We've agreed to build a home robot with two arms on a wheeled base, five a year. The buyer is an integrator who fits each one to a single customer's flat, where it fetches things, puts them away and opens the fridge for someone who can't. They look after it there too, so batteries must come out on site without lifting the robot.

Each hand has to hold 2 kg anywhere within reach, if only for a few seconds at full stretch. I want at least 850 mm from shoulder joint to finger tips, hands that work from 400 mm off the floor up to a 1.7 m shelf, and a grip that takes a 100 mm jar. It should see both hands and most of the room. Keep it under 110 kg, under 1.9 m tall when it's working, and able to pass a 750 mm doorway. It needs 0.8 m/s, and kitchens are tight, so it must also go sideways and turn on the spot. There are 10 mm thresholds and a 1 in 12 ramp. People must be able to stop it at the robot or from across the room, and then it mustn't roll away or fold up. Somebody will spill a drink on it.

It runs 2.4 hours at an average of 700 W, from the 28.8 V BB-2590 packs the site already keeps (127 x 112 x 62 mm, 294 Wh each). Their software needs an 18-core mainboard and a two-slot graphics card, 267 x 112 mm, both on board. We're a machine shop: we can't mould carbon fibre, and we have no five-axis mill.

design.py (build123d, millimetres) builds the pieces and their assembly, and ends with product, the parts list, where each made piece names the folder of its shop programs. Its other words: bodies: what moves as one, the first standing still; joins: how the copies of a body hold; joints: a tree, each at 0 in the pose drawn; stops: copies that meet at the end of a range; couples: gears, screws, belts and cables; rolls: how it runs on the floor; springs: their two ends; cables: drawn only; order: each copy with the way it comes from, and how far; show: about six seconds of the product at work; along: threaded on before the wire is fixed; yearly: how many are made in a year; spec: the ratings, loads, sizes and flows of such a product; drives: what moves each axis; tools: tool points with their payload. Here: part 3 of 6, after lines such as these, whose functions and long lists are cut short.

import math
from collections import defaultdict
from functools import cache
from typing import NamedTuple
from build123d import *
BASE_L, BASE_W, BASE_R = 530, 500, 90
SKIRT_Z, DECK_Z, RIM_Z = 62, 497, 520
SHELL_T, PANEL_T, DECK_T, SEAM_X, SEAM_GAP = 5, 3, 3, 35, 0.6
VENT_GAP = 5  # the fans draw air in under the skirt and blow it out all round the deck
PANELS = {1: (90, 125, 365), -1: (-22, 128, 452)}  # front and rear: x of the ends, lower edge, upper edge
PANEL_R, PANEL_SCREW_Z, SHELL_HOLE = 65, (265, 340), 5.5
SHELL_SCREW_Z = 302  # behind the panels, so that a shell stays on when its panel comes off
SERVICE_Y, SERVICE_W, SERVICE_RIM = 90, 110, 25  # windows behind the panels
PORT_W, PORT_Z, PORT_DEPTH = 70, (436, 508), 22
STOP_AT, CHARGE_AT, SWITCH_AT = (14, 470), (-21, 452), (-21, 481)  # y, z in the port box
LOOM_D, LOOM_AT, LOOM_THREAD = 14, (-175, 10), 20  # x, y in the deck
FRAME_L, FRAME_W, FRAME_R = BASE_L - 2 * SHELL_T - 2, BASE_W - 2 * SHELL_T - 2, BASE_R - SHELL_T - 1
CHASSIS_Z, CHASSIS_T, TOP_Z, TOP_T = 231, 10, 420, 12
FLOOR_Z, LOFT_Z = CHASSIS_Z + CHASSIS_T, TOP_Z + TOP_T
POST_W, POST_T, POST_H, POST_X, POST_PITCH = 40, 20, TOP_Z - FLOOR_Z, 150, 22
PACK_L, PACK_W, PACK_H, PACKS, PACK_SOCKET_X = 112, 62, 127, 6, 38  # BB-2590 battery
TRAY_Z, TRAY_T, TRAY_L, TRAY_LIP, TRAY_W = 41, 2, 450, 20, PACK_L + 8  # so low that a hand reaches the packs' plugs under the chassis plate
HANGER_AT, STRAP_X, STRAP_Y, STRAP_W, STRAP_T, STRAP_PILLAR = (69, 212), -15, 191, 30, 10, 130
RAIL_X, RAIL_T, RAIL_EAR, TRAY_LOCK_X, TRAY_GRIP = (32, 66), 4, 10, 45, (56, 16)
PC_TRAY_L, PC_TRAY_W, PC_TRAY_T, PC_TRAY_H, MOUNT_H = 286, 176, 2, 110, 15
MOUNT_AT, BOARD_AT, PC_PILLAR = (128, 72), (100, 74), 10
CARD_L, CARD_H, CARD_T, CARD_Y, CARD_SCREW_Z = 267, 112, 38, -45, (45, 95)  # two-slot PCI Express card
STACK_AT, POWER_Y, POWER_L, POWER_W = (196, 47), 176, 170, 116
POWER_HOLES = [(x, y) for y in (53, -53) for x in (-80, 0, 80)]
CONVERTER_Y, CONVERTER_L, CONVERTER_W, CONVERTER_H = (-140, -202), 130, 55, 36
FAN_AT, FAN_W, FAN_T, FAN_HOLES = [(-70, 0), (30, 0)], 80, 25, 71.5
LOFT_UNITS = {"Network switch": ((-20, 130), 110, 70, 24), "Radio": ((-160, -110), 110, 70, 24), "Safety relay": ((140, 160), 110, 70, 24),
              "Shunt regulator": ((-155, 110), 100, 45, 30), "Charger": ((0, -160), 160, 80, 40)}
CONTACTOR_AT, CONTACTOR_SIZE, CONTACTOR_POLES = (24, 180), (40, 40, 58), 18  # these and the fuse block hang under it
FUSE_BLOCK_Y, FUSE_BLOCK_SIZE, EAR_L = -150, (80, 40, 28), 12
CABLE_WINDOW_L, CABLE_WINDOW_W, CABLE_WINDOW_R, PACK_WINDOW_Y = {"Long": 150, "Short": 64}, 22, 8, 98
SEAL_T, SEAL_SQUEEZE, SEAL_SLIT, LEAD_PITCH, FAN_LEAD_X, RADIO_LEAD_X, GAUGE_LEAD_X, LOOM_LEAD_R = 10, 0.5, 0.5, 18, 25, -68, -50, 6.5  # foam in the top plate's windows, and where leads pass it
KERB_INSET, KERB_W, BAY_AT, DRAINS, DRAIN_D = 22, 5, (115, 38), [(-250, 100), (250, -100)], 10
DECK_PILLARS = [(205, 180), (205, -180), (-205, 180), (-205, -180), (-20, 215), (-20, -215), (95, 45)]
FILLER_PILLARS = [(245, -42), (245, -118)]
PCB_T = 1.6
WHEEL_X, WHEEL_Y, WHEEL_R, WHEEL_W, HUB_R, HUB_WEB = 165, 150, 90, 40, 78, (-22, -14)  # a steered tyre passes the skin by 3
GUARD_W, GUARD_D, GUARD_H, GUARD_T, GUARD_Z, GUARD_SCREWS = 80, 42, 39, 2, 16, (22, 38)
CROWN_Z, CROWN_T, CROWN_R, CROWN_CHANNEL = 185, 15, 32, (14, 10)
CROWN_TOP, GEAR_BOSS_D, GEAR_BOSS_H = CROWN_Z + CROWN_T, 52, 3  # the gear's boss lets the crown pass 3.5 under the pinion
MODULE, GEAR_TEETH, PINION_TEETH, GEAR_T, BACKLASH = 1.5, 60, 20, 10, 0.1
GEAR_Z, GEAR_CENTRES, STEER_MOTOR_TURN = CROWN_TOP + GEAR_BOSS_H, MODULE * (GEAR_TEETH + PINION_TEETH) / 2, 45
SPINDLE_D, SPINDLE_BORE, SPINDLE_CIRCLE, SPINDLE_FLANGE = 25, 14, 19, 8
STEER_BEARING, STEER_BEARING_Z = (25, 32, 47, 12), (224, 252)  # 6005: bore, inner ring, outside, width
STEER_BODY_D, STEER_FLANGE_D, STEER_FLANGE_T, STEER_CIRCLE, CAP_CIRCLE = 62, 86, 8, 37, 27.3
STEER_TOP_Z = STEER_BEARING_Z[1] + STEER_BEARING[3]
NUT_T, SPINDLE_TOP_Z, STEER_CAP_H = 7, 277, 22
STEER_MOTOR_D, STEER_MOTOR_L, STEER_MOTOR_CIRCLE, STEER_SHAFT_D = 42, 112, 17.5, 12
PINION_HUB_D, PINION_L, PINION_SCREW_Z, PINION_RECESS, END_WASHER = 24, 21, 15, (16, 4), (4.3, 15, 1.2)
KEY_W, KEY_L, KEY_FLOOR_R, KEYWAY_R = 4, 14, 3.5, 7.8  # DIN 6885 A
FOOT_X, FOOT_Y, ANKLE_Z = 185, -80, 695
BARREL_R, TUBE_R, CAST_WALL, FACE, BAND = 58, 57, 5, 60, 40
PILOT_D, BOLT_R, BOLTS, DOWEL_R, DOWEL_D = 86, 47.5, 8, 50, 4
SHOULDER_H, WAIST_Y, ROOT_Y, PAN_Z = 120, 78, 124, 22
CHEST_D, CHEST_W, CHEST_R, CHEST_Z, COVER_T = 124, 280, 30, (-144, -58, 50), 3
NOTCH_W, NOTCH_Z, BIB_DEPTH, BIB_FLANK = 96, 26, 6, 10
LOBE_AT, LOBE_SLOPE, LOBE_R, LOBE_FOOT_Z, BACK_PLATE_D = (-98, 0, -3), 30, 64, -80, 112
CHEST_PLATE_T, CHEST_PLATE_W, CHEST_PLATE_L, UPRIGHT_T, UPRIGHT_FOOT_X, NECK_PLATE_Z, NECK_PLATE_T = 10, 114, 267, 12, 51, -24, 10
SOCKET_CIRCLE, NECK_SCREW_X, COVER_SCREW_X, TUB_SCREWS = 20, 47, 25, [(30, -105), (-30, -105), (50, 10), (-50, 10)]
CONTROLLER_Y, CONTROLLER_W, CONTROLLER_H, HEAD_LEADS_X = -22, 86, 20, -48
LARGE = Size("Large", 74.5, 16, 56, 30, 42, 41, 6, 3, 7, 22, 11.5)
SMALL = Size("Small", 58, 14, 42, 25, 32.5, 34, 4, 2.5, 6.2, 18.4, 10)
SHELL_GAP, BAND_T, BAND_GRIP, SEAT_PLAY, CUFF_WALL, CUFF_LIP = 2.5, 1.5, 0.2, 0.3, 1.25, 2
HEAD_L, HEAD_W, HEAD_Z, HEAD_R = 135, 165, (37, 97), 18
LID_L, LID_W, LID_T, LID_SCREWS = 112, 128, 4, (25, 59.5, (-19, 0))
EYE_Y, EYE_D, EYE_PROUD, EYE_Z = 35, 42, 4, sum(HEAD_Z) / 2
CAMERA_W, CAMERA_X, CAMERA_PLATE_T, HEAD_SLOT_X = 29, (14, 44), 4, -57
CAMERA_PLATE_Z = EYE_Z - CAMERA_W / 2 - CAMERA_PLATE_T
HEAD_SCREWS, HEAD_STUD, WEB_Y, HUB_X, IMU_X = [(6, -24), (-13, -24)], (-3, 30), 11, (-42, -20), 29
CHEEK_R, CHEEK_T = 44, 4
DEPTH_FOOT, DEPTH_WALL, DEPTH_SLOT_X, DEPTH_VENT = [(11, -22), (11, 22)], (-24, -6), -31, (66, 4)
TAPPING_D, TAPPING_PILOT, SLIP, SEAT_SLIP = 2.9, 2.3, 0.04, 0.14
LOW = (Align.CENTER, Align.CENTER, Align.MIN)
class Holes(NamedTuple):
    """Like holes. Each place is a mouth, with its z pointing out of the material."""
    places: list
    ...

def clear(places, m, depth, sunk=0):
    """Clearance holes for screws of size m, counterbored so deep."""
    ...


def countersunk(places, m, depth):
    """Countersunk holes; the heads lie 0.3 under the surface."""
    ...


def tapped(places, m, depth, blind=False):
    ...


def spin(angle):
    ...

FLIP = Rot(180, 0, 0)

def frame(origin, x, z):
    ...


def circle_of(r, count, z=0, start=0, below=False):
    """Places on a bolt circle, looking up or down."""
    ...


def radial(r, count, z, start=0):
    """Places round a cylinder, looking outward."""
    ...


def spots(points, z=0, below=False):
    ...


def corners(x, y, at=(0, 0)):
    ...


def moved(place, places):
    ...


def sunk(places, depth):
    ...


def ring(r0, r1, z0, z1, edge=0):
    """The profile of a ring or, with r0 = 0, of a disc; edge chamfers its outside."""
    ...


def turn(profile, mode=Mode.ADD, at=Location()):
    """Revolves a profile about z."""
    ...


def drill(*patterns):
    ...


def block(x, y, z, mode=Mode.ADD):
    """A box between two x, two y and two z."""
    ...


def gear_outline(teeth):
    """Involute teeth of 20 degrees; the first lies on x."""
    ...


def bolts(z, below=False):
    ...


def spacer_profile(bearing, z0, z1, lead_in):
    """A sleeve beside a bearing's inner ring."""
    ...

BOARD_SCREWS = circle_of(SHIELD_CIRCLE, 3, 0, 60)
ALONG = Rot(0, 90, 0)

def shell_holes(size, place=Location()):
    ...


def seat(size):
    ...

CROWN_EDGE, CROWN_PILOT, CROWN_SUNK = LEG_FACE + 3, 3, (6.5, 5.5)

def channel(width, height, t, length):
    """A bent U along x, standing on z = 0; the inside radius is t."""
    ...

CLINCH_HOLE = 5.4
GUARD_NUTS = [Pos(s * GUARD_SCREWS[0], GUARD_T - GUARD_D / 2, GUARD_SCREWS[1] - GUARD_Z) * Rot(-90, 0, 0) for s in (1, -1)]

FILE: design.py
def make_motor_guard():
    with BuildPart() as guard:
        channel(GUARD_D, GUARD_H, GUARD_T, GUARD_W)
        drill(Holes(GUARD_NUTS, CLINCH_HOLE, GUARD_T))
    return guard.part


GEAR_HUB = [(SPINDLE_D / 2 + 0.01, GEAR_T, 0.5), (SPINDLE_D / 2 + 0.01, -GEAR_BOSS_H, 0.5), (GEAR_BOSS_D / 2, -GEAR_BOSS_H, 0.5)]
GEAR_BLANK = [*GEAR_HUB, (GEAR_BOSS_D / 2, 0), (MODULE * (GEAR_TEETH / 2 + 1), 0), (MODULE * (GEAR_TEETH / 2 + 1), GEAR_T)]
STEERING_GEAR_HOLES = [clear(circle_of(SPINDLE_CIRCLE, 4, GEAR_T, 45), 5, GEAR_T + GEAR_BOSS_H)]


def make_steering_gear():
    with BuildPart() as gear:
        extrude(gear_outline(GEAR_TEETH), GEAR_T, dir=(0, 0, 1))
        turn(ring(0, GEAR_BOSS_D / 2, 0, GEAR_T), Mode.SUBTRACT)
        turn([*GEAR_HUB, (GEAR_BOSS_D / 2, GEAR_T)])
        drill(*STEERING_GEAR_HOLES)
    return gear.part


PINION_BORE_R, PINION_TIP_R = STEER_SHAFT_D / 2 + 0.01, MODULE * (PINION_TEETH / 2 + 1)
PINION_BORE = [(PINION_BORE_R, PINION_L, 0.5), (PINION_BORE_R, PINION_RECESS[1]), (PINION_RECESS[0] / 2, PINION_RECESS[1]), (PINION_RECESS[0] / 2, 0)]
PINION_BLANK = [(PINION_TIP_R, 0), (PINION_TIP_R, GEAR_T), (PINION_HUB_D / 2, GEAR_T), (PINION_HUB_D / 2, PINION_L, 0.5), *PINION_BORE]
PINION_HOLES = [tapped(radial(PINION_HUB_D / 2, 1, PINION_SCREW_Z), 4, PINION_HUB_D / 2 - KEYWAY_R + 0.2)]


def make_steering_pinion():
    """A key drives it, a set screw on the key takes up the play, and a washer on the shaft's end carries it."""
    with BuildPart() as pinion:
        extrude(gear_outline(PINION_TEETH), GEAR_T, dir=(0, 0, 1))
        turn(ring(0, PINION_HUB_D / 2, 0, GEAR_T), Mode.SUBTRACT)
        turn([(PINION_HUB_D / 2, 0), *PINION_BLANK[3:]])
        block((0, KEYWAY_R), (-KEY_W / 2, KEY_W / 2), (0, PINION_L), Mode.SUBTRACT)
        drill(*PINION_HOLES)
    return pinion.part


def make_key():
    with BuildPart() as key:
        with BuildSketch():
            SlotOverall(KEY_L, KEY_W)
        extrude(amount=KEY_W)
    return key.part


def make_end_washer():
    with BuildPart() as washer:
        turn(ring(END_WASHER[0] / 2, END_WASHER[1] / 2, 0, END_WASHER[2]))
    return washer.part


SPINDLE_FLANGE_Z, THREAD_Z, RELIEF = GEAR_Z + GEAR_T, (STEER_TOP_Z + 0.5, STEER_TOP_Z + 8.5), (11.2, 3)
STEER_JOURNAL_R = STEER_BEARING[0] / 2 - 0.007  # g6: the load turns with the fork, so the inner rings slide on, and the nut clamps them on their spacer
STEERING_SPINDLE = [
    (SPINDLE_BORE / 2, CROWN_TOP - CROWN_PILOT + 0.2, 1), (SPINDLE_D / 2 - 0.02, CROWN_TOP - CROWN_PILOT + 0.2, 0.5), (SPINDLE_D / 2 - 0.02, SPINDLE_FLANGE_Z), (25, SPINDLE_FLANGE_Z, 0.5),
    (25, SPINDLE_FLANGE_Z + SPINDLE_FLANGE, 0.5), (15.5, SPINDLE_FLANGE_Z + SPINDLE_FLANGE), (15.5, STEER_BEARING_Z[0]), (STEER_JOURNAL_R, STEER_BEARING_Z[0]), (STEER_JOURNAL_R, THREAD_Z[0] - 1),
    (SPINDLE_D / 2, THREAD_Z[0]), (SPINDLE_D / 2, THREAD_Z[1], 1), (10, THREAD_Z[1]), (10, SPINDLE_TOP_Z, 0.3), (SPINDLE_BORE / 2, SPINDLE_TOP_Z, 0.5)]
STEERING_SPINDLE_HOLES = [tapped(circle_of(SPINDLE_CIRCLE, 4, SPINDLE_FLANGE_Z, 45, True), 5, SPINDLE_FLANGE)]
LOCK_THREAD = {"d": SPINDLE_D, "pitch": 1.5}  # M25 x 1.5 for a KM5 lock nut


def make_steering_spindle():
    with BuildPart() as spindle:
        turn(STEERING_SPINDLE)
        turn(ring(RELIEF[0], SPINDLE_D, THREAD_Z[0] - RELIEF[1], THREAD_Z[0]), Mode.SUBTRACT)
        drill(*STEERING_SPINDLE_HOLES)
    return spindle.part

def make_lock_nut():
    with BuildPart() as nut:
        turn([(SPINDLE_D / 2, 0), (15.9, 0), (19, 1.8), (19, NUT_T), (SPINDLE_D / 2, NUT_T)])
        with PolarLocations(19, 4):
            Box(4, 5, NUT_T, align=LOW, mode=Mode.SUBTRACT)
    return nut.part


STEER_SEAT_R, STEER_SHOULDERS = STEER_BEARING[2] / 2 - 0.01, (STEER_BEARING_Z[0] + STEER_BEARING[3], STEER_BEARING_Z[1])
STEERING_HOUSING = [
    (STEER_SEAT_R, CHASSIS_Z - STEER_FLANGE_T, 0.5), (STEER_FLANGE_D / 2, CHASSIS_Z - STEER_FLANGE_T, 0.5), (STEER_FLANGE_D / 2, CHASSIS_Z, 0.5), (STEER_BODY_D / 2 - SLIP, CHASSIS_Z),
    (STEER_BODY_D / 2 - SLIP, STEER_TOP_Z, 0.5), (STEER_SEAT_R, STEER_TOP_Z, 0.5), (STEER_SEAT_R, STEER_SHOULDERS[1]), (21, STEER_SHOULDERS[1]), (21, STEER_SHOULDERS[0]), (STEER_SEAT_R, STEER_SHOULDERS[0])]
MODULE_SCREWS, CAP_SCREWS = circle_of(STEER_CIRCLE, 4, CHASSIS_Z, 45), circle_of(CAP_CIRCLE, 3, STEER_TOP_Z)
STEERING_HOUSING_HOLES = [tapped(MODULE_SCREWS, 5, STEER_FLANGE_T), tapped(CAP_SCREWS, 3, 7, True)]


def make_steering_housing():
    with BuildPart() as housing:
        turn(STEERING_HOUSING)
        drill(*STEERING_HOUSING_HOLES)
    return housing.part


STEERING_SPACER = spacer_profile(STEER_BEARING, *STEER_SHOULDERS, 0.5)


def make_steering_spacer():
    """Faced to the length between its housing's shoulders, so that the nut's force passes by the balls."""
    with BuildPart() as spacer:
        turn(STEERING_SPACER)
    return spacer.part


CAP_TOP_Z, SLIP_FLANGE_T, SLIP_RING_L = STEER_TOP_Z + STEER_CAP_H, 2.5, 40
READ_HEAD_X, READ_HEAD_Z = (-19, -9), (SPINDLE_TOP_Z + 0.5, CAP_TOP_Z - 3)


def make_steering_cap():
    with BuildPart() as cap:
        turn([(24, STEER_TOP_Z), (STEER_BODY_D / 2 - 0.3, STEER_TOP_Z), (STEER_BODY_D / 2 - 0.3, CAP_TOP_Z, 0.5), (8, CAP_TOP_Z), (8, READ_HEAD_Z[1]), (24, READ_HEAD_Z[1])])
        drill(clear(sunk(CAP_SCREWS, -STEER_CAP_H), 3, STEER_CAP_H), Holes(radial(STEER_BODY_D / 2, 1, sum(READ_HEAD_Z) / 2, 180), 4, 8))
    return cap.part


def make_slip_ring_body():
    z = CAP_TOP_Z
    with BuildPart() as body:
        turn([(7, z), (STEER_BODY_D / 2 - 0.5, z), (STEER_BODY_D / 2 - 0.5, z + SLIP_FLANGE_T), (17.5, z + SLIP_FLANGE_T), (17.5, z + SLIP_RING_L, 1), (0, z + SLIP_RING_L), (0, z + 20), (7, z + 20)])
        drill(clear(sunk(CAP_SCREWS, -STEER_CAP_H - SLIP_FLANGE_T), 3, SLIP_FLANGE_T))
    return body.part


SLIP_ROTOR_Z = SPINDLE_TOP_Z - 10


def make_slip_ring_rotor():
    with BuildPart() as rotor:
        turn(ring(0, SPINDLE_BORE / 2 - 0.05, SLIP_ROTOR_Z, CAP_TOP_Z + 19.9, 0.5))
    return rotor.part


def make_steering_encoder_ring():
    with BuildPart() as encoder:
        turn(ring(10.03, 15, THREAD_Z[1], SPINDLE_TOP_Z - 0.5))
    return encoder.part


def make_steering_read_head():
    with BuildPart() as head:
        block(READ_HEAD_X, (-8, 8), READ_HEAD_Z)
    return head.part


STEER_MOTOR_HOLES = tapped(circle_of(STEER_MOTOR_CIRCLE, 4, FLOOR_Z, 45, True), 4, 10)
STEER_PILOT_D, PINION_Z, STEER_LEAD_Z = 26, GEAR_Z + 0.5, FLOOR_Z + 104
SHAFT_END, KEY_SEAT = Pos(0, 0, PINION_Z + PINION_RECESS[1]) * FLIP, Pos(KEY_FLOOR_R, 0, PINION_Z + (PINION_RECESS[1] + PINION_L) / 2) * ALONG
STEER_SHAFT_HOLES = tapped([SHAFT_END], 4, 10)


def make_steering_motor():
    """Planetary gearhead below, brushless motor above."""
    r, z = STEER_MOTOR_D / 2, FLOOR_Z
    with BuildPart() as case:
        turn([(STEER_SHAFT_D / 2 + 0.05, z - 2), (STEER_PILOT_D / 2 - 0.03, z - 2, 0.4), (STEER_PILOT_D / 2 - 0.03, z), (r, z, 0.5), (r, z + 55), (r - 1, z + 56), (r - 1, z + STEER_MOTOR_L, 1.5),
              (0, z + STEER_MOTOR_L), (0, z + 15), (STEER_SHAFT_D / 2 + 0.05, z + 15)])
        block((-r - 3, 0), (-7, 7), (STEER_LEAD_Z - 5, STEER_LEAD_Z + 5))  # keyed socket
        drill(STEER_MOTOR_HOLES)
    return case.part


def make_steering_shaft():
    with BuildPart() as shaft:
        turn(ring(0, STEER_SHAFT_D / 2, SHAFT_END.position.Z, FLOOR_Z + 14.9, 0.5))
        with BuildSketch(Plane(KEY_SEAT)):
            SlotOverall(KEY_L, KEY_W)
        extrude(amount=KEY_W, mode=Mode.SUBTRACT)
        drill(STEER_SHAFT_HOLES)
    return shaft.part


# ---- Base frame, in the robot's frame
WHEELS = {"front left": (1, 1), "rear left": (-1, 1), "rear right": (-1, -1), "front right": (1, -1)}
MODULES = {name: Pos(i * WHEEL_X, j * WHEEL_Y) * spin(j * (90 + i * STEER_MOTOR_TURN)) for name, (i, j) in WHEELS.items()}  # x points to the steering motor
STEER_MOTOR = Pos(GEAR_CENTRES, 0)
STACKS = {name: Pos(i * STACK_AT[0], j * STACK_AT[1], FLOOR_Z) * spin(90 - j * 90) for name, (i, j) in WHEELS.items()}
POSTS = [Pos(i * POST_X, j * (BASE_W / 2 - SHELL_T - POST_T / 2)) * spin(90 - j * 90) for i, j in WHEELS.values()] + [Pos(i * (BASE_L / 2 - SHELL_T - POST_T / 2), 0) * spin(-i * 90) for i in (1, -1)]
POST_ENDS = [(s * POST_PITCH / 2, 0) for s in (1, -1)]
POST_FACE = [Pos(0, POST_T / 2, z - FLOOR_Z) * Rot(-90, 0, 0) for z in (*PANEL_SCREW_Z, SHELL_SCREW_Z)]
POST_HOLES = [tapped(spots(POST_ENDS, POST_H), 6, 16, True), tapped(spots(POST_ENDS, 0, True), 6, 16, True), tapped(POST_FACE, 4, 10, True)]


def make_post():
    with BuildPart() as post:
        Box(POST_W, POST_T, POST_H, align=LOW)
        drill(*POST_HOLES)
    return post.part


def post_screws(z, below):
    return [p for post in POSTS for p in moved(post, spots(POST_ENDS, z, below))]


def ears(length, z=0):
    """The screws of a bought box of that length."""
    return spots([(s * (length + EAR_L) / 2, 0) for s in (1, -1)], z)


def cable_windows(z):
    return [(at, CABLE_WINDOW_L[kind], CABLE_WINDOW_W, CABLE_WINDOW_R) for kind, at in CABLE_WINDOWS[z]]


POWER_SCREWS, EAR_T, LOFT_WINDOW_AT, PORT_WINDOW_AT = [(x, POWER_Y + y) for x, y in POWER_HOLES], 3, (-62, 66), (148, 100)
CABLE_WINDOWS = {FLOOR_Z: [("Long", (0, s * PACK_WINDOW_Y)) for s in (1, -1)],
                 LOFT_Z: [("Short", LOFT_WINDOW_AT), ("Long", (0, -PACK_WINDOW_Y)), ("Short", PORT_WINDOW_AT), ("Short", LOOM_AT)]}
CHASSIS_WINDOWS = [((0, 0), 200, 116, 20), ((0, POWER_Y - 6), 120, 56, 15), *cable_windows(FLOOR_Z)]  # middle, length, width, corner
CHASSIS_BORES = [(m, STEER_BODY_D) for m in MODULES.values()] + [(m * STEER_MOTOR, STEER_PILOT_D) for m in MODULES.values()]
CHASSIS_HOLES = [
    clear(post_screws(FLOOR_Z, False), 6, CHASSIS_T), clear([m * p for m in MODULES.values() for p in sunk(MODULE_SCREWS, -CHASSIS_T)], 5, CHASSIS_T),
    clear([m * STEER_MOTOR * p * FLIP for m in MODULES.values() for p in STEER_MOTOR_HOLES.places], 4, CHASSIS_T),
    tapped([s * p for s in STACKS.values() for p in BOARD_SCREWS] + spots(POWER_SCREWS, FLOOR_Z), 3, CHASSIS_T),
    tapped(spots(corners(*MOUNT_AT), FLOOR_Z) + [Pos(0, y) * p for y in CONVERTER_Y for p in ears(CONVERTER_L, FLOOR_Z)], 4, CHASSIS_T), tapped(spots(corners(*HANGER_AT), FLOOR_Z), 6, CHASSIS_T),
    Holes(spots(DRAINS, FLOOR_Z), DRAIN_D + 0.5, CHASSIS_T)]


def frame_plate(z, t, windows, bores):
    with BuildSketch(Plane.XY.offset(z)) as outline:
        RectangleRounded(FRAME_L, FRAME_W, FRAME_R)
        for at, *size in windows:
            with Locations(at):
                RectangleRounded(*size, mode=Mode.SUBTRACT)
        for place, d in bores:
            with Locations(place):
                Circle(d / 2, mode=Mode.SUBTRACT)
    extrude(outline.sketch, t)


def make_chassis_plate():
    with BuildPart() as plate:
        frame_plate(CHASSIS_Z, CHASSIS_T, CHASSIS_WINDOWS, CHASSIS_BORES)
        drill(*CHASSIS_HOLES)
    return plate.part


FOOT_DRIVE = Pos(FOOT_X, FOOT_Y, LOFT_Z)
PORT_X, PORT_SCREWS, POST_SUNK = BASE_L / 2 - SHELL_T - PORT_DEPTH, [(216, -2), (216, 30)], 6.5
TOP_WINDOWS = cable_windows(LOFT_Z)  # no others, so that the air has to pass the fans
CONTACTORS = [Pos(s * CONTACTOR_AT[0], CONTACTOR_AT[1], TOP_Z) * spin(90) * FLIP for s in (-1, 1)]
HUNG_UNITS = [*(("Contactor", place, CONTACTOR_SIZE[0]) for place in CONTACTORS), ("Fuse block", Pos(0, FUSE_BLOCK_Y, TOP_Z) * FLIP, FUSE_BLOCK_SIZE[0])]
FAN_BORES = [(Pos(*at), FAN_W - 4) for at in FAN_AT]
FAN_SCREWS = [(s * FAN_HOLES / 2, s * FAN_HOLES / 2) for s in (1, -1)]
TOP_HOLES = [
    clear(post_screws(LOFT_Z, False), 6, TOP_T, POST_SUNK), clear(moved(FOOT_DRIVE, bolts(0)), 5, TOP_T), Holes(moved(FOOT_DRIVE, circle_of(DOWEL_R, 1)), DOWEL_D + 0.03, TOP_T, "reamed"),
    tapped(spots(DECK_PILLARS + FILLER_PILLARS, LOFT_Z), 5, TOP_T),
    tapped([Pos(*at, LOFT_Z) * p for at in FAN_AT for p in spots(FAN_SCREWS)] + [Pos(*at) * p for at, length, *_ in LOFT_UNITS.values() for p in ears(length, LOFT_Z)]
           + [place * p * FLIP for _, place, length in HUNG_UNITS for p in ears(length, -TOP_T)] + spots(PORT_SCREWS, LOFT_Z), 4, TOP_T), Holes(spots(DRAINS, LOFT_Z), DRAIN_D + 0.2, TOP_T)]


def make_top_plate():
    with BuildPart() as plate:
        frame_plate(TOP_Z, TOP_T, TOP_WINDOWS, FAN_BORES + [(Pos(FOOT_X, FOOT_Y), PILOT_D)])
        drill(*TOP_HOLES)
    return plate.part


def make_edge_strip(kind):
    """Lines a cable window; the plate lies below z = 0."""
    with BuildPart() as strip:
        for out, height in ((-0.05, -TOP_T - 1), (2, 1.5)):
            with BuildSketch():
                for grow, mode in ((out, Mode.ADD), (-1, Mode.SUBTRACT)):
                    RectangleRounded(CABLE_WINDOW_L[kind] + 2 * grow, CABLE_WINDOW_W + 2 * grow, CABLE_WINDOW_R + grow, mode=mode)
            extrude(amount=height)
    return strip.part


def skin_plan(inset, bay=None):
    """The base's outline, so far inside the skin, without the front right corner from the point bay on."""
    with BuildSketch() as plan:
        RectangleRounded(BASE_L - 2 * inset, BASE_W - 2 * inset, BASE_R - inset)
        if bay:
            with Locations(bay):
                Rectangle(BASE_L, BASE_W, align=(Align.MIN, Align.MAX), mode=Mode.SUBTRACT)
    return plan.sketch


def make_gutter():
    """Two kerbs of closed-cell foam on the top plate; the outer one presses on the shells. They lead what runs off the deck, or down the foot, to the drains."""
    port = PORT_W / 2 + PORT_WALL
    with BuildPart() as gutter:
        with BuildSketch():
            add(skin_plan(SHELL_T - 1))
            add(skin_plan(SHELL_T + 4), mode=Mode.SUBTRACT)
            add(skin_plan(KERB_INSET, BAY_AT))
            add(skin_plan(KERB_INSET + KERB_W, (BAY_AT[0] - KERB_W, BAY_AT[1] + KERB_W)), mode=Mode.SUBTRACT)
            with Locations((FRAME_L / 2, port)):
                Rectangle(KERB_INSET, KERB_W, align=(Align.MAX, Align.MIN))
            with Locations((BASE_L / 2, 0)):
                Rectangle(2 * KERB_INSET, 2 * port, mode=Mode.SUBTRACT)
        extrude(amount=FOAM_T)
    return gutter.part


def make_drain_tube():
    with BuildPart() as tube:
        turn(ring(DRAIN_D / 2 - 1, DRAIN_D / 2, CROWN_Z, LOFT_Z - 1))
    return tube.part


STRAP_ENDS = [(STRAP_X, s * STRAP_Y) for s in (1, -1)]
TRAY_LOCKS = [(s * TRAY_LOCK_X, s * HANGER_AT[1]) for s in (1, -1)]
TRAY_HOLES = [clear(moved(spin(-90), spots(TRAY_LOCKS, TRAY_T)), 4, TRAY_T), clear(moved(spin(-90), spots(STRAP_ENDS, TRAY_T)), 5, TRAY_T)]
TRAY_GRIPS = [(s * (TRAY_L / 2 - TRAY_GRIP[1]), 0) for s in (1, -1)]


def make_battery_tray():
    """Along x here; it lies across the base, and is drawn out to either side by a slot in its floor."""
    with BuildPart() as tray:
        channel(TRAY_W, TRAY_LIP, TRAY_T, TRAY_L)
        with BuildSketch():
            with Locations(*TRAY_GRIPS):
                SlotOverall(*TRAY_GRIP, rotation=90)
        extrude(amount=TRAY_T, mode=Mode.SUBTRACT)
        drill(*TRAY_HOLES)
    return tray.part


def make_battery_rail():
    """The tray slides on two of them, between their hangers."""
    x, y = HANGER_AT
    with BuildPart() as rail:
        with BuildSketch() as outline:
            with Locations((RAIL_X[0], 0)):
                Rectangle(RAIL_X[1] - RAIL_X[0], TRAY_L, align=(Align.MIN, Align.CENTER))
            with Locations((x, y), (x, -y)):
                Rectangle(2 * RAIL_EAR, TRAY_L - 2 * y)
            fillet(outline.vertices(), 5)
        extrude(amount=RAIL_T)
        drill(clear(spots([(x, y), (x, -y)], RAIL_T), 6, RAIL_T), Holes(spots(TRAY_LOCKS[:1], RAIL_T), CLINCH_HOLE, RAIL_T))
    return rail.part


STRAP_HOLES = clear(spots([(0, y) for _, y in STRAP_ENDS], STRAP_T), 5, STRAP_T)


def make_battery_strap():
    with BuildPart() as strap:
        with BuildSketch():
            RectangleRounded(STRAP_W, 2 * STRAP_Y + 20, 5)
        extrude(amount=STRAP_T)
        drill(STRAP_HOLES)
    return strap.part


FOAM_T = 5  # the pad is squeezed to 3


def make_battery_pad():
    with BuildPart() as pad:
        with BuildSketch():
            RectangleRounded(STRAP_W - 4, PACKS * PACK_W - 8, 3)
        extrude(amount=FOAM_T)
    return pad.part


PACK_PLUG = 6


def make_battery():
    with BuildPart() as pack:
        Box(PACK_L, PACK_W, PACK_H, align=LOW)
        fillet(pack.edges().filter_by(Axis.Z), 4)
        turn([(0, PACK_H), (11, PACK_H), (11, PACK_H + PACK_PLUG, 1), (0, PACK_H + PACK_PLUG)], at=Pos(PACK_SOCKET_X, 0))  # round six-pin socket with its plug
    return pack.part


BRACE_X, BRACE_W, MAINBOARD_Z = -PC_TRAY_L / 2 - 6, 50, PC_TRAY_T + PC_PILLAR
CARD_Z = MAINBOARD_Z + PCB_T + 8
BRACE_SCREWS = [Pos(BRACE_X, CARD_Y, z) * Rot(0, -90, 0) for z in CARD_SCREW_Z]


def make_computer_tray():
    """Its bent-up tab braces the graphics card."""
    t = PC_TRAY_T
    with BuildPart() as tray:
        with BuildSketch():
            RectangleRounded(PC_TRAY_L, PC_TRAY_W, 8)
            RectangleRounded(150, 90, 10, mode=Mode.SUBTRACT)
        extrude(amount=t)
        with BuildSketch(Plane.XZ.offset(-CARD_Y)):
            with Locations((BRACE_X, 0)):
                RectangleRounded(40, 2 * PC_TRAY_H, 2 * t, align=Align.MIN)
            with Locations((BRACE_X + t, t)):
                RectangleRounded(40, 2 * PC_TRAY_H, t, align=Align.MIN, mode=Mode.SUBTRACT)
            with Locations((BRACE_X, 0)):
                Rectangle(20, PC_TRAY_H, align=Align.MIN, mode=Mode.INTERSECT)
        extrude(amount=BRACE_W / 2, both=True)
        drill(clear(spots(corners(*MOUNT_AT), t), 4, t), clear(spots(corners(*BOARD_AT), t), 3, t), clear(BRACE_SCREWS, 3, t))
    return tray.part


MOUNT_HOLES = tapped([Pos(0, 0, MOUNT_H)], 4, 6)


def make_rubber_mount():
    with BuildPart() as mount:
        turn([(0, -8), (2, -8), (2, 0), (7.5, 0), (7.5, 2), (6.5, MOUNT_H / 2), (7.5, MOUNT_H - 2), (7.5, MOUNT_H), (0, MOUNT_H)])
        drill(MOUNT_HOLES)
    return mount.part


PORTS_X, PORTS_Y, PORTS_H, SUPPLY_AT = (-108, -84), (-10, 62), 30, (100, 30)


def make_mainboard():
    """With the processor under its cooler, memory, the card's slot and the sockets."""
    z = MAINBOARD_Z + PCB_T
    with BuildPart() as board:
        block((-BOARD_AT[0] - 10, BOARD_AT[0] + 10), (-BOARD_AT[1] - 8, BOARD_AT[1] + 8), (MAINBOARD_Z, z))
        block((-25, 25), (10, 60), (z, z + 20))
        for k in range(12):
            block((-43 + 6 * k, -41 + 6 * k), (-5, 75), (z + 20, z + 92))
        block((-43, 43), (25, 45), (z + 20, z + 26))
        block((28, 43), (-5, 75), (z + 12, z + 92))
        for x in (-70, -60, 60, 70):
            block((x - 2, x + 2), (-18, 78), (z, z + 30))
        block((-100, -10), (CARD_Y - 4, CARD_Y + 4), (z, CARD_Z))
        block(PORTS_X, PORTS_Y, (z, z + PORTS_H))
        block((SUPPLY_AT[0] - 5, SUPPLY_AT[0] + 5), (SUPPLY_AT[1] - 25, SUPPLY_AT[1] + 25), (z, z + 13))
        drill(Holes(spots(corners(*BOARD_AT), z), 3.4, PCB_T))
    return board.part


CARD_HOLES = tapped(sunk(BRACE_SCREWS, PC_TRAY_T), 3, 6)


def make_graphics_card():
    x = BRACE_X + PC_TRAY_T
    with BuildPart() as card:
        block((x, x + CARD_L), (CARD_Y - CARD_T / 2, CARD_Y + CARD_T / 2), (CARD_Z, CARD_Z + CARD_H))
        chamfer(card.edges().filter_by(Axis.X), 3)
        for at in (80, 190):
            turn(ring(15, 44, -8, 0), Mode.SUBTRACT, Pos(x + at, CARD_Y - CARD_T / 2, CARD_Z + CARD_H / 2) * Rot(90, 0, 0))
        drill(CARD_HOLES)
    return card.part


def eared_box(length, width, height, fins=0):
    with BuildPart() as box:
        Box(length, width, height, align=LOW)
        fillet(box.edges().filter_by(Axis.Z), 3)
        Box(length + 2 * EAR_L, 20, EAR_T, align=LOW)
        for k in range(fins):
            block((-length / 2 + 28, length / 2 - 28), (-width / 2 + 5 + 8 * k, -width / 2 + 10 + 8 * k), (height - 8, height), Mode.SUBTRACT)
        drill(clear(ears(length, EAR_T), 4, EAR_T))
    return box.part


def make_converter():
    return eared_box(CONVERTER_L, CONVERTER_W, CONVERTER_H, 6)


def make_loft_unit(name, fins=0):
    return eared_box(*LOFT_UNITS[name][1:], fins)


def make_fan():
    with BuildPart() as fan:
        with BuildSketch():
            RectangleRounded(FAN_W, FAN_W, 4)
            Circle(FAN_W / 2 - 2, mode=Mode.SUBTRACT)
            Circle(16)
            with PolarLocations(27, 7):
                Rectangle(25, 4, rotation=15)
        extrude(amount=FAN_T)
        drill(clear(spots(corners(FAN_HOLES / 2, FAN_HOLES / 2), FAN_T), 4, FAN_T))
    return fan.part


PACK_PLUGS = [(25 * (k - 2.5), -48) for k in range(PACKS)]
OUTLETS = ("rear right", "rear left", "12 V", "24 V", "upper torso", "lower torso", "front right", "front left")
POWER_PLUGS = {name: (18.5 * (k - 3.5), 44) for k, name in enumerate(OUTLETS)}
POWER_PLUGS.update({"safety": (77, 27), "shunt": (77, 9), "contactor 2": (77, -10), "contactor 1": (-77, 26), "switch": (-77, 6), "remote": (-77, -7)})
STUD_H = 10
POWER_STUDS = [(place.position.X + s * CONTACTOR_POLES / 2, CONTACTOR_AT[1] - POWER_Y) for place in CONTACTORS for s in (-1, 1)]


def make_power_board():
    with BuildPart() as board:
        with BuildSketch():
            RectangleRounded(POWER_L, POWER_W, 3)
        extrude(amount=PCB_T)
        drill(Holes(spots(POWER_HOLES, PCB_T), 3.2, PCB_T))
    return board.part


# Each seal: the kind of its window, where it lies, and x and diameter of each lead
WINDOW_SEALS = {
    "Long seal": ("Long", [(0, -PACK_WINDOW_Y)], [*((x, 3) for x, _ in PACK_PLUGS), (RADIO_LEAD_X, 3), (GAUGE_LEAD_X, 2), (FAN_LEAD_X, 3.2), (-FAN_LEAD_X, 3.2)]),
    "Short seal": ("Short", [LOFT_WINDOW_AT, PORT_WINDOW_AT], [(-LEAD_PITCH, 4), (0, 3), (LEAD_PITCH, 3)]),
    "Loom seal": ("Short", [LOOM_AT], [(0, 2 * LOOM_LEAD_R + 4)])}


def make_window_seal(name):
    """Closed-cell foam that shuts a cable window, so that the fans' air can't fall back. Each lead is pushed into its hole through a slit."""
    kind, _, leads = WINDOW_SEALS[name]
    grow = SEAL_SQUEEZE - 1
    with BuildPart() as seal:
        with BuildSketch():
            RectangleRounded(CABLE_WINDOW_L[kind] + 2 * grow, CABLE_WINDOW_W + 2 * grow, CABLE_WINDOW_R + grow)
            for x, d in leads:
                with Locations((x, 0)):
                    Circle(d / 2, mode=Mode.SUBTRACT)
                    Rectangle(SEAL_SLIT, CABLE_WINDOW_W, align=(Align.CENTER, Align.MIN), mode=Mode.SUBTRACT)
        extrude(amount=SEAL_T)
    return seal.part


def make_long_seal():
    return make_window_seal("Long seal")


def make_short_seal():
    return make_window_seal("Short seal")


def make_loom_seal():
    return make_window_seal("Loom seal")


# ---- Base skin; end is 1 for the front and -1 for the rear
def wrap(end, out, t, x, z0, z1):
    """A wall t thick round one end of the base, as far as x; its outside lies out beyond the shell's."""
    with BuildSketch(Plane.XY.offset(z0)) as plan:
        for grow, mode in ((out, Mode.ADD), (out - t, Mode.SUBTRACT)):
            RectangleRounded(BASE_L + 2 * grow, BASE_W + 2 * grow, BASE_R + grow, mode=mode)
        with Locations((x + end * BASE_L / 2, 0)):
            Rectangle(BASE_L, 2 * BASE_W, mode=Mode.INTERSECT)
    extrude(plan.sketch, z1 - z0)


def panel_screws(end, out, places=POST_FACE[:-1]):
    return [post * Pos(0, out + SHELL_T, FLOOR_Z) * p for post in POSTS if post.position.X * end > 0 for p in places]


def base_shell_holes(end):
    return countersunk(panel_screws(end, 0, POST_FACE[-1:]), 4, SHELL_T)


def end_windows(end):
    """The openings in a shell's end wall: y, z, width, height and corner radius."""
    _, z0, z1 = PANELS[end]
    service = [(s * SERVICE_Y, (z0 + z1) / 2, SERVICE_W, z1 - z0 - 2 * SERVICE_RIM, 15) for s in (1, -1)]
    return service + ([(0, sum(PORT_Z) / 2, PORT_W, PORT_Z[1] - PORT_Z[0], 5)] if end > 0 else [])


def make_base_shell(end):
    with BuildPart() as shell:
        wrap(end, 0, SHELL_T, SEAM_X + end * SEAM_GAP / 2, SKIRT_Z, RIM_Z)
        with BuildSketch(Plane.YZ.offset(end * BASE_L / 2)):
            for y, z, *size in end_windows(end):
                with Locations((y, z)):
                    RectangleRounded(*size)
        extrude(amount=-end * SHELL_T, mode=Mode.SUBTRACT)
        drill(Holes(panel_screws(end, 0), SHELL_HOLE, SHELL_T), base_shell_holes(end))
    return shell.part


def make_front_shell():
    return make_base_shell(1)


def make_rear_shell():
    return make_base_shell(-1)


def make_panel(end):
    x, z0, z1 = PANELS[end]
    with BuildPart() as panel:
        wrap(end, PANEL_T, PANEL_T, x, z0, z1)
        with BuildSketch(Plane.XZ):
            with Locations((x + end * BASE_L / 2, (z0 + z1) / 2)):
                RectangleRounded(BASE_L, z1 - z0, PANEL_R)
        extrude(amount=BASE_W, both=True, mode=Mode.INTERSECT)
        drill(clear(panel_screws(end, PANEL_T), 4, PANEL_T))
    return panel.part


def make_front_panel():
    return make_panel(1)


def make_rear_panel():
    return make_panel(-1)


LINER_Z = DECK_Z + DECK_T + 0.5


def make_liner(end):
    """The dark inside of the rim."""
    with BuildPart() as liner:
        wrap(end, -SHELL_T, PANEL_T, SEAM_X + end * SEAM_GAP / 2, LINER_Z, RIM_Z)
    return liner.part


def make_front_liner():
    return make_liner(1)


def make_rear_liner():
    return make_liner(-1)


FOOT_HOLE, DECK_INSET = 2 * BARREL_R + 6, SHELL_T + PANEL_T + VENT_GAP


def make_deck():
    """Open to the front, so that it slides in round the foot."""
    with BuildPart() as deck:
        with BuildSketch():
            RectangleRounded(BASE_L - 2 * DECK_INSET, BASE_W - 2 * DECK_INSET, BASE_R - DECK_INSET)
            with Locations((FOOT_X + FOOT_HOLE / 2, FOOT_Y)):
                SlotCenterToCenter(FOOT_HOLE, FOOT_HOLE, mode=Mode.SUBTRACT)
        extrude(amount=DECK_T)
        drill(clear(spots(DECK_PILLARS, DECK_T), 5, DECK_T), Holes(spots([LOOM_AT], DECK_T), LOOM_THREAD + 0.5, DECK_T))
    return deck.part


def make_deck_filler():
    """Closes the deck ahead of the foot"""
    with BuildPart() as filler:
        with BuildSketch():
            with Locations((FOOT_X + 22, FOOT_Y)):
                Rectangle(BASE_L / 2 - DECK_INSET - FOOT_X - 22, FOOT_HOLE - 1, align=(Align.MIN, Align.CENTER))
            with Locations((FOOT_X, FOOT_Y)):
                Circle(FOOT_HOLE / 2, mode=Mode.SUBTRACT)
        extrude(amount=DECK_T)
        drill(clear(spots(FILLER_PILLARS, DECK_T), 5, DECK_T))
    return filler.part


STOP_THREAD, CHARGE_THREAD, PORT_WALL, PORT_FRONT_X, STOP_BOSS_Y = 22, 16, 3, BASE_L / 2 - SHELL_T - 0.5, -7


def on_port(y, z, x=PORT_X):
    return Pos(x, y, z) * ALONG


def make_port_box():
    """The dark recess in the front wall, with the power switch and the charging socket, and a boss that holds the stop button out beyond the skin."""
    half, top = PORT_W / 2, DECK_Z - 0.5
    with BuildPart() as box:
        block((PORT_X - PORT_WALL, PORT_FRONT_X), (-half - PORT_WALL, half + PORT_WALL), (LOFT_Z, top))
        block((PORT_X, PORT_FRONT_X), (-half, STOP_BOSS_Y), (PORT_Z[0], top), Mode.SUBTRACT)
        block((PORT_X - PORT_WALL, PORT_FRONT_X - PORT_WALL), (STOP_BOSS_Y + PORT_WALL, half), (PORT_Z[0], top - PORT_WALL), Mode.SUBTRACT)
        block((PORT_SCREWS[0][0] - 8, PORT_X), (PORT_SCREWS[0][1] - 6, half + PORT_WALL), (LOFT_Z, PORT_Z[0]))
        drill(clear(spots(PORT_SCREWS, PORT_Z[0]), 4, PORT_Z[0] - LOFT_Z), Holes([on_port(*STOP_AT, PORT_FRONT_X)], STOP_THREAD + 0.5, PORT_WALL),
              Holes([on_port(*CHARGE_AT), on_port(*SWITCH_AT)], CHARGE_THREAD + 0.5, PORT_WALL))
    return box.part


def make_stop_button():
    """Its mushroom head stands 16 beyond the skin, and travels 5"""
    thread, head, proud, behind = PANEL_PARTS["Stop button"]
    with BuildPart() as button:
        turn([(0, -behind), (thread / 2, -behind, 0.5), (thread / 2, 0), (14.5, 0), (14.5, 6), (10, 6), (10, 12), (head / 2, 12), (head / 2, proud - 4), (head / 4, proud), (0, proud)])
    return button.part


def make_panel_part(thread, head, proud, behind):
    """A switch, socket or connector for a wall of 3 mm, which lies from z = 0 down."""
    with BuildPart() as part:
        turn([(0, -behind), (thread / 2, -behind, 0.5), (thread / 2, 0), (head / 2 - 1, 0), (head / 2 - 1, 0.3 * proud), (head / 2, 0.35 * proud), (head / 2, proud, 0.15 * proud), (0, proud)])
    return part.part


def make_panel_nut(thread):
    with BuildPart() as nut:
        with BuildSketch():
            RegularPolygon(thread / 2 + 2, 6, major_radius=False)
            Circle(thread / 2, mode=Mode.SUBTRACT)
        extrude(amount=4)
    return nut.part


PANEL_PARTS = {"Stop button": (STOP_THREAD, 40, 22, 36), "Charging socket": (CHARGE_THREAD, 21, 6, 14), "Power switch": (CHARGE_THREAD, 18, 4, 14), "Loom connector": (LOOM_THREAD, 26, 22, 13)}  # thread, head, proud, behind


# ---- Chest frame
CHEST_PLATE_Z = (-SHOULDER_H, CHEST_PLATE_T - SHOULDER_H)
WAIST_FLANGE = Pos(0, WAIST_Y, CHEST_PLATE_Z[0]) * spin(-90)
CONTROLLER_SCREWS = [(s * (CONTROLLER_W / 2 - 6), s * (CONTROLLER_W / 2 - 6)) for s in (1, -1)]
UPRIGHT_FEET, FOOT_SUNK, WAIST_SUNK = corners(UPRIGHT_FOOT_X, WAIST_Y), 4.5, 1
CHEST_PLATE_HOLES = [
    clear(moved(WAIST_FLANGE, bolts(CHEST_PLATE_T)), 5, CHEST_PLATE_T, WAIST_SUNK), Holes(moved(WAIST_FLANGE, circle_of(DOWEL_R, 1, CHEST_PLATE_T)), DOWEL_D + 0.03, CHEST_PLATE_T, "reamed"),
    tapped(spots(TUB_SCREWS + [(x, y + CONTROLLER_Y) for x, y in CONTROLLER_SCREWS], CHEST_PLATE_Z[1]), 4, CHEST_PLATE_T), clear(spots(UPRIGHT_FEET, CHEST_PLATE_Z[0], True), 4, CHEST_PLATE_T, FOOT_SUNK)]


def make_chest_plate():
    with BuildPart() as plate:
        with BuildSketch(Plane.XY.offset(CHEST_PLATE_Z[0])):
            RectangleRounded(CHEST_PLATE_W, CHEST_PLATE_L, 40)
            with Locations((0, WAIST_Y)):
                Circle(PILOT_D / 2, mode=Mode.SUBTRACT)
        extrude(amount=CHEST_PLATE_T)
        drill(*CHEST_PLATE_HOLES)
    return plate.part


UPRIGHT_TOP, SOCKET_PILOT = CHEST_Z[2] - COVER_T, 24
SOCKET_SCREWS = circle_of(SOCKET_CIRCLE, 4, 0, 45, True)
NECK_PLATE_SCREWS = spots([(s * NECK_SCREW_X, NECK_PLATE_Z + NECK_PLATE_T / 2) for s in (1, -1)], UPRIGHT_T)
COVER_SCREWS = [Pos(s * COVER_SCREW_X, UPRIGHT_TOP, UPRIGHT_T / 2) * Rot(-90, 0, 0) for s in (1, -1)]
UPRIGHT_HOLES = [clear(SOCKET_SCREWS, 5, UPRIGHT_T), clear(NECK_PLATE_SCREWS, 4, UPRIGHT_T), tapped(COVER_SCREWS, 4, 9, True),
                 tapped([Pos(s * UPRIGHT_FOOT_X, CHEST_PLATE_Z[1], UPRIGHT_T / 2) * Rot(90, 0, 0) for s in (1, -1)], 4, 12, True)]


def make_upright():
    """y is up, and z points out to the arm. It bridges the waist drive's hub."""
    half, foot = CHEST_PLATE_W / 2, CHEST_PLATE_Z[1]
    with BuildPart() as upright:
        with BuildSketch() as outline:
            with Locations((0, foot)):
                Rectangle(2 * half, UPRIGHT_TOP - foot, align=(Align.CENTER, Align.MIN))
            fillet(outline.vertices().group_by(Axis.Y)[-1], 14)
            with Locations((0, foot)):
                RectangleRounded(2 * (2 * UPRIGHT_FOOT_X - half), 100, 30, mode=Mode.SUBTRACT)
            Circle(SOCKET_PILOT / 2, mode=Mode.SUBTRACT)
        extrude(amount=UPRIGHT_T)
        drill(*UPRIGHT_HOLES)
    return upright.part


NECK_PLATE_HALF = WAIST_Y - UPRIGHT_T / 2
NECK_PLATE_HOLES = [clear(SOCKET_SCREWS, 5, NECK_PLATE_T), *(tapped([Pos(i * NECK_SCREW_X, j * NECK_PLATE_HALF, NECK_PLATE_T / 2) * Rot(-90 * j, 0, 0) for i in (1, -1)], 4, 10, True) for j in (1, -1))]


def make_neck_plate():
    with BuildPart() as plate:
        with BuildSketch():
            Rectangle(2 * NECK_SCREW_X + 14, 2 * NECK_PLATE_HALF)
            with Locations(*((s * (NECK_SCREW_X + 7), 0) for s in (1, -1))):
                RectangleRounded(40, 2 * NECK_PLATE_HALF - 36, 12, mode=Mode.SUBTRACT)
            with Locations(*((0, s * NECK_PLATE_HALF) for s in (1, -1))):  # room for the shoulder sockets' screws
                RectangleRounded(56, 18, 6, mode=Mode.SUBTRACT)
            Circle(SOCKET_PILOT / 2, mode=Mode.SUBTRACT)
        extrude(amount=NECK_PLATE_T)
        drill(*NECK_PLATE_HOLES)
    return plate.part


SOCKET_L = {LARGE: ROOT_Y - WAIST_Y - UPRIGHT_T / 2, SMALL: PAN_Z - NECK_PLATE_Z - NECK_PLATE_T}


def socket_profile(size):
    """A cup for an actuator's case, with a pilot behind; z points away from the joint."""
    r, length = size.seat / 2 + 0.03, SOCKET_L[size]
    return [(r, SHELL_GAP, 0.5), (size.r, SHELL_GAP, 0.4), (size.r, length, 0.5), (SOCKET_PILOT / 2 - SLIP, length), (SOCKET_PILOT / 2 - SLIP, length + 4, 0.5), (9, length + 4, 0.5),
            (9, size.half_l + 1, 0.5), (size.step / 2 + 1, size.half_l + 1), (size.step / 2 + 1, size.seat_l, 0.5), (r, size.seat_l)]


def socket_holes(size):
    return [tapped(circle_of(SOCKET_CIRCLE, 4, SOCKET_L[size], 45), 5, SOCKET_L[size] - size.half_l - 1), shell_holes(size)]

def make_socket(size):
    with BuildPart() as socket:
        turn(socket_profile(size))
        drill(*socket_holes(size))
    return socket.part


def make_shoulder_socket():
    return make_socket(LARGE)


def make_neck_socket():
    return make_socket(SMALL)


def make_controller():
    with BuildPart() as box:
        Box(CONTROLLER_W, CONTROLLER_W, CONTROLLER_H, align=LOW)
        fillet(box.edges().filter_by(Axis.Z), 4)
        drill(clear(spots(CONTROLLER_SCREWS, CONTROLLER_H), 4, CONTROLLER_H))
    return box.part


# ---- Chest covers
LOBE = Pos(*LOBE_AT) * Rot(0, LOBE_SLOPE - 90, 0) * spin(180)  # z looks out of the round plate, x down its slope
LOBE_CONNECTOR = LOBE * Pos(LOBE_R, 0, -21) * ALONG
BACK_PLATE_SCREWS, BACK_PLATE_T, LIP_H = circle_of(BACK_PLATE_D / 2 - 6, 3, 0, 60), 3, 5


def chest_plan(inset, z):
    """A rounded bar whose front falls back a little between the shoulders."""
    x, y, bib = CHEST_D / 2 - inset, CHEST_W / 2 - inset, NOTCH_W / 2 - BIB_FLANK + inset / 4
    with BuildSketch(Plane.XY.offset(z)) as plan:
        Polygon((x, -y), (x, -bib - BIB_FLANK), (x - BIB_DEPTH, -bib), (x - BIB_DEPTH, bib), (x, bib + BIB_FLANK), (x, y), (-x, y), (-x, -y), align=None)
        fillet([v for v in plan.vertices() if abs(v.Y) > y - 1], CHEST_R - inset)
        fillet([v for v in plan.vertices() if abs(v.Y) < bib + BIB_FLANK + 1], 14)
    return plan.sketch


@cache
def yoke_form(inset):
    """The white part of the chest with its rear lobe, or the room in it."""
    _, z0, z1 = CHEST_Z
    with BuildPart() as lobe:
        with BuildSketch(Plane(LOBE * Pos(0, 0, -inset))) as outline:
            Circle(LOBE_R - inset)
            Rectangle(LOBE_R - inset, 2 * (LOBE_R - inset), align=(Align.MIN, Align.CENTER))
            fillet(outline.vertices().group_by(Axis.X)[-1], 40 - inset)
        extrude(amount=-90)
        fillet(lobe.faces().filter_by(Plane(LOBE)).sort_by(Axis.X)[0].edges(), 5 - inset)
        block((-200, 100), (-100, 100), (-200, LOBE_FOOT_Z + inset), Mode.SUBTRACT)
        block((-CHEST_D / 2 - 0.5 + 2 * inset, 100), (-100, 100), (-200, z0), Mode.SUBTRACT)
        block((-CHEST_D / 2 + 12, 100), (-100, 100), (-200, 100), Mode.SUBTRACT)
    with BuildPart() as form:
        extrude(chest_plan(inset, z0 - inset), z1 - z0)
        fillet(form.faces().sort_by(Axis.Z)[-1].edges(), 8 - inset)
        with BuildSketch(Plane.YZ.offset(8 - inset)):
            with Locations((0, NOTCH_Z - inset)):
                RectangleRounded(NOTCH_W + 2 * inset, 60, 8 + inset, align=(Align.CENTER, Align.MIN))
        extrude(amount=CHEST_D, mode=Mode.SUBTRACT)
        add(lobe.part)
    return form.part


def make_chest_cover(end):
    """The white cover parts through the arm holes"""
    with BuildPart() as cover:
        add(yoke_form(0))
        add(yoke_form(COVER_T), mode=Mode.SUBTRACT)
        block(sorted((end * 0.15, -end * 200)), (-200, 200), (-200, 200), Mode.SUBTRACT)
        drill(Holes([Pos(0, s * CHEST_W / 2, 0) * Rot(-90 * s, 0, 0) for s in (1, -1)], 2 * LARGE.r + 4, 16), Holes(spots([(0, 0)], CHEST_Z[2]), 2 * SMALL.r + 4, 30),
              clear(spots([(end * COVER_SCREW_X, s * WAIST_Y) for s in (1, -1)], CHEST_Z[2]), 4, COVER_T))
        if end < 0:
            for place in moved(LOBE, BACK_PLATE_SCREWS):
                turn(ring(0, 4, -9, -1), at=place)
            drill(Holes([LOBE], BACK_PLATE_D - 26, COVER_T), Holes(moved(LOBE, BACK_PLATE_SCREWS), TAPPING_PILOT, 9), Holes([LOBE_CONNECTOR], LOOM_THREAD + 0.5, COVER_T))
            with BuildSketch(Plane.XY.offset(CHEST_Z[2] + 3)):
                with Locations((HEAD_LEADS_X, 0)):
                    SlotOverall(40, 12, rotation=90)
            extrude(amount=-12, mode=Mode.SUBTRACT)
    return cover.part


def make_chest_front():
    return make_chest_cover(1)


def make_chest_back():
    return make_chest_cover(-1)


TUB_SUNK = CHEST_PLATE_Z[0] - CHEST_Z[0] - 4


def make_chest_tub():
    """The black lower cover."""
    z0, z1, _ = CHEST_Z
    with BuildPart() as tub:
        for inset, mode in ((0, Mode.ADD), (COVER_T, Mode.SUBTRACT)):
            with BuildSketch(Plane.XY.offset(z0 + inset)):
                with Locations((-CHEST_D / 2, 0)):
                    RectangleRounded(2 * (26 - inset), 2 * (44 - inset), 20 - inset)
            extrude(amount=LOBE_FOOT_Z - 0.5 - z0 - 2 * inset, mode=mode)
            with BuildSketch(Plane.XY.offset(z0 + inset)):
                RectangleRounded(CHEST_D - 2 * inset, CHEST_W - 2 * inset, CHEST_R - inset)
            extrude(amount=z1 - z0, mode=mode)
        with BuildSketch(Plane.XY.offset(z1 - 3)):  # a lip that locates the white covers
            with Locations(*((0, s * (CHEST_W / 2 - COVER_T - 0.65)) for s in (1, -1))):
                Rectangle(CHEST_D - 2 * CHEST_R, 3.3)
        extrude(amount=3)
        with BuildSketch(Plane.XY.offset(z1)):
            with Locations(*((0, s * (CHEST_W / 2 - COVER_T - 1.3)) for s in (1, -1))):
                Rectangle(CHEST_D - 2 * CHEST_R, 2)
        extrude(amount=LIP_H)
        for place in spots(TUB_SCREWS):
            turn(ring(0, 7, z0, CHEST_PLATE_Z[0]), at=place)
        drill(Holes(spots([(0, WAIST_Y)], z0, True), 2 * BARREL_R + 2, COVER_T), clear(spots(TUB_SCREWS, z0, True), 4, TUB_SUNK + 4, TUB_SUNK))
    return tub.part


MICROPHONE_D, MICROPHONE_T = 36, 10


def make_back_plate():
    with BuildPart() as plate:
        turn(ring(0, BACK_PLATE_D / 2, 0, BACK_PLATE_T, 0.8))
        turn(ring(BACK_PLATE_D / 2 - 15.5, BACK_PLATE_D / 2 - 13.3, -COVER_T, 0))
        turn(ring(MICROPHONE_D / 2 + 0.15, MICROPHONE_D / 2 + 2.5, -5, 0))
        drill(Holes(sunk(BACK_PLATE_SCREWS, -BACK_PLATE_T), 3.2, BACK_PLATE_T, bore=(6, 1.2)), Holes(circle_of(6, 6, BACK_PLATE_T), 2, BACK_PLATE_T))  # sound holes
    return plate.part


def make_microphone():
    with BuildPart() as microphone:
        turn(ring(0, MICROPHONE_D / 2, -MICROPHONE_T, 0, 1))
    return microphone.part


# ---- Head
TILT_CUP = frame((0, 0, 0), (1, 0, 0), (0, -1, 0))
BRACKET_INSERTS = [TILT_CUP.inverse() * p for p in spots(HEAD_SCREWS, HEAD_Z[0])]


def make_head_bracket():
    """The matt cup on the tilt actuator's output; y points up to the head."""
    with BuildPart() as bracket:
        with BuildSketch(Plane.XY.offset(WEB_Y)):
            Circle(SMALL.r)
            Rectangle(2 * SMALL.r, HEAD_Z[0], align=(Align.CENTER, Align.MIN))
        extrude(amount=SMALL.dome - WEB_Y)
        with BuildSketch(Plane.XY.offset(SMALL.dome)):  # a round cheek that screens the neck
            Circle(CHEEK_R)
            Rectangle(2 * CHEEK_R, HEAD_Z[0], align=(Align.CENTER, Align.MIN))
            with Locations((0, HEAD_Z[0])):
                Rectangle(2 * CHEEK_R, CHEEK_R, align=(Align.CENTER, Align.MIN), mode=Mode.SUBTRACT)
        extrude(amount=-CHEEK_T)
        chamfer(bracket.faces().sort_by(Axis.Z)[-1].edges(), 1.5)
        turn(ring(0, SMALL.r, SHELL_GAP, WEB_Y))
        turn(ring(0, SMALL.step / 2 + 2, 0, SMALL.dome - CHEEK_T), Mode.SUBTRACT)
        seat(SMALL)
        drill(shell_holes(SMALL), Holes(BRACKET_INSERTS, 5, 9.5))
    return bracket.part


def head_form(inset):
    with BuildPart() as form:
        with Locations((0, 0, EYE_Z)):
            Box(HEAD_L - 2 * inset, HEAD_W - 2 * inset, HEAD_Z[1] - HEAD_Z[0] - 2 * inset)
        fillet(form.edges().filter_by(Axis.X), HEAD_R - inset)
        fillet(form.faces().filter_by(Axis.X).edges(), 6 - inset)
    return form.part


def make_head_shell():
    z0, z1 = HEAD_Z
    with BuildPart() as shell:
        add(head_form(0))
        add(head_form(COVER_T), mode=Mode.SUBTRACT)
        for place in spots(corners(*LID_SCREWS)):
            turn(ring(0, 4, z1 - 11, z1 - 1), at=place)
        for place in spots([*HEAD_SCREWS, HEAD_STUD]):
            turn(ring(0, 6, z0 + 1, CAMERA_PLATE_Z), at=place)
        with BuildSketch(Plane.XY.offset(z1)):
            RectangleRounded(LID_L - 12, LID_W - 20, 5)
        extrude(amount=-COVER_T, mode=Mode.SUBTRACT)
        with BuildSketch(Plane.XY.offset(z0)):
            with Locations((HEAD_SLOT_X, 0)):
                SlotOverall(40, 9, rotation=90)
        extrude(amount=COVER_T + 2, mode=Mode.SUBTRACT)
        drill(Holes([Pos(HEAD_L / 2, s * EYE_Y, EYE_Z) * ALONG for s in (1, -1)], EYE_D + 1, COVER_T + 1), Holes(spots(corners(*LID_SCREWS), z1), TAPPING_PILOT, 11),
              clear(spots(HEAD_SCREWS, CAMERA_PLATE_Z), 4, CAMERA_PLATE_Z - z0), Holes(spots([HEAD_STUD], CAMERA_PLATE_Z), TAPPING_PILOT, 10))
    return shell.part


LID_SUNK = 2


def make_head_lid():
    with BuildPart() as lid:
        with BuildSketch():
            RectangleRounded(LID_L, LID_W, 8)
        extrude(amount=LID_T)
        fillet(lid.faces().sort_by(Axis.Z)[-1].edges(), 1.5)
        with BuildSketch():
            RectangleRounded(LID_L - 12.6, LID_W - 20.6, 5)
            RectangleRounded(LID_L - 17, LID_W - 25, 3, mode=Mode.SUBTRACT)
        extrude(amount=-2)
        with BuildSketch():
            with Locations((DEPTH_SLOT_X, 0)):
                SlotOverall(80, 8, rotation=90)
            with Locations((-12, 0)):
                with GridLocations(8, 80, 4, 2):  # vents
                    SlotOverall(14, 3, rotation=90)
        extrude(amount=LID_T, mode=Mode.SUBTRACT)
        drill(Holes(spots(corners(*LID_SCREWS), LID_T), 3.2, LID_T, bore=(6, LID_SUNK)), Holes(spots(DEPTH_FOOT, LID_T), 3.2, LID_T))
    return lid.part


CAMERA_SCREWS = [(CAMERA_X[0] + x, 0) for x in (5, 20)]
HUB_SCREWS_AT, IMU_SCREWS = [(sum(HUB_X) / 2, s * 38) for s in (1, -1)], [(IMU_X + s * 7, 0) for s in (1, -1)]
PLATE_UNITS = [(x, s * EYE_Y) for s in (1, -1) for x, _ in CAMERA_SCREWS] + HUB_SCREWS_AT + IMU_SCREWS
UNIT_Z = CAMERA_PLATE_Z + CAMERA_PLATE_T


def make_camera_plate():
    with BuildPart() as plate:
        with BuildSketch():
            with Locations((1, 0)):
                RectangleRounded(90, 2 * EYE_Y + CAMERA_W + 3, 5)
        extrude(amount=CAMERA_PLATE_T)
        drill(clear(spots([*PLATE_UNITS, HEAD_STUD], CAMERA_PLATE_T), 3, CAMERA_PLATE_T), clear(spots(HEAD_SCREWS, CAMERA_PLATE_T), 4, CAMERA_PLATE_T))
    return plate.part


C_MOUNT, MOUNT_L = {"d": 25.4, "pitch": 0.794}, 4  # C-mount, 1 inch x 32
UNIT_HOLES = {name: tapped(spots(points, UNIT_Z, True), 3, 6) for name, points in (("camera", CAMERA_SCREWS), ("hub", HUB_SCREWS_AT), ("imu", IMU_SCREWS))}
LENS, LENS_L = Pos(CAMERA_X[1], 0, EYE_Z) * ALONG, HEAD_L / 2 - CAMERA_X[1] + 1


HUB_H, IMU_H = 20, 11
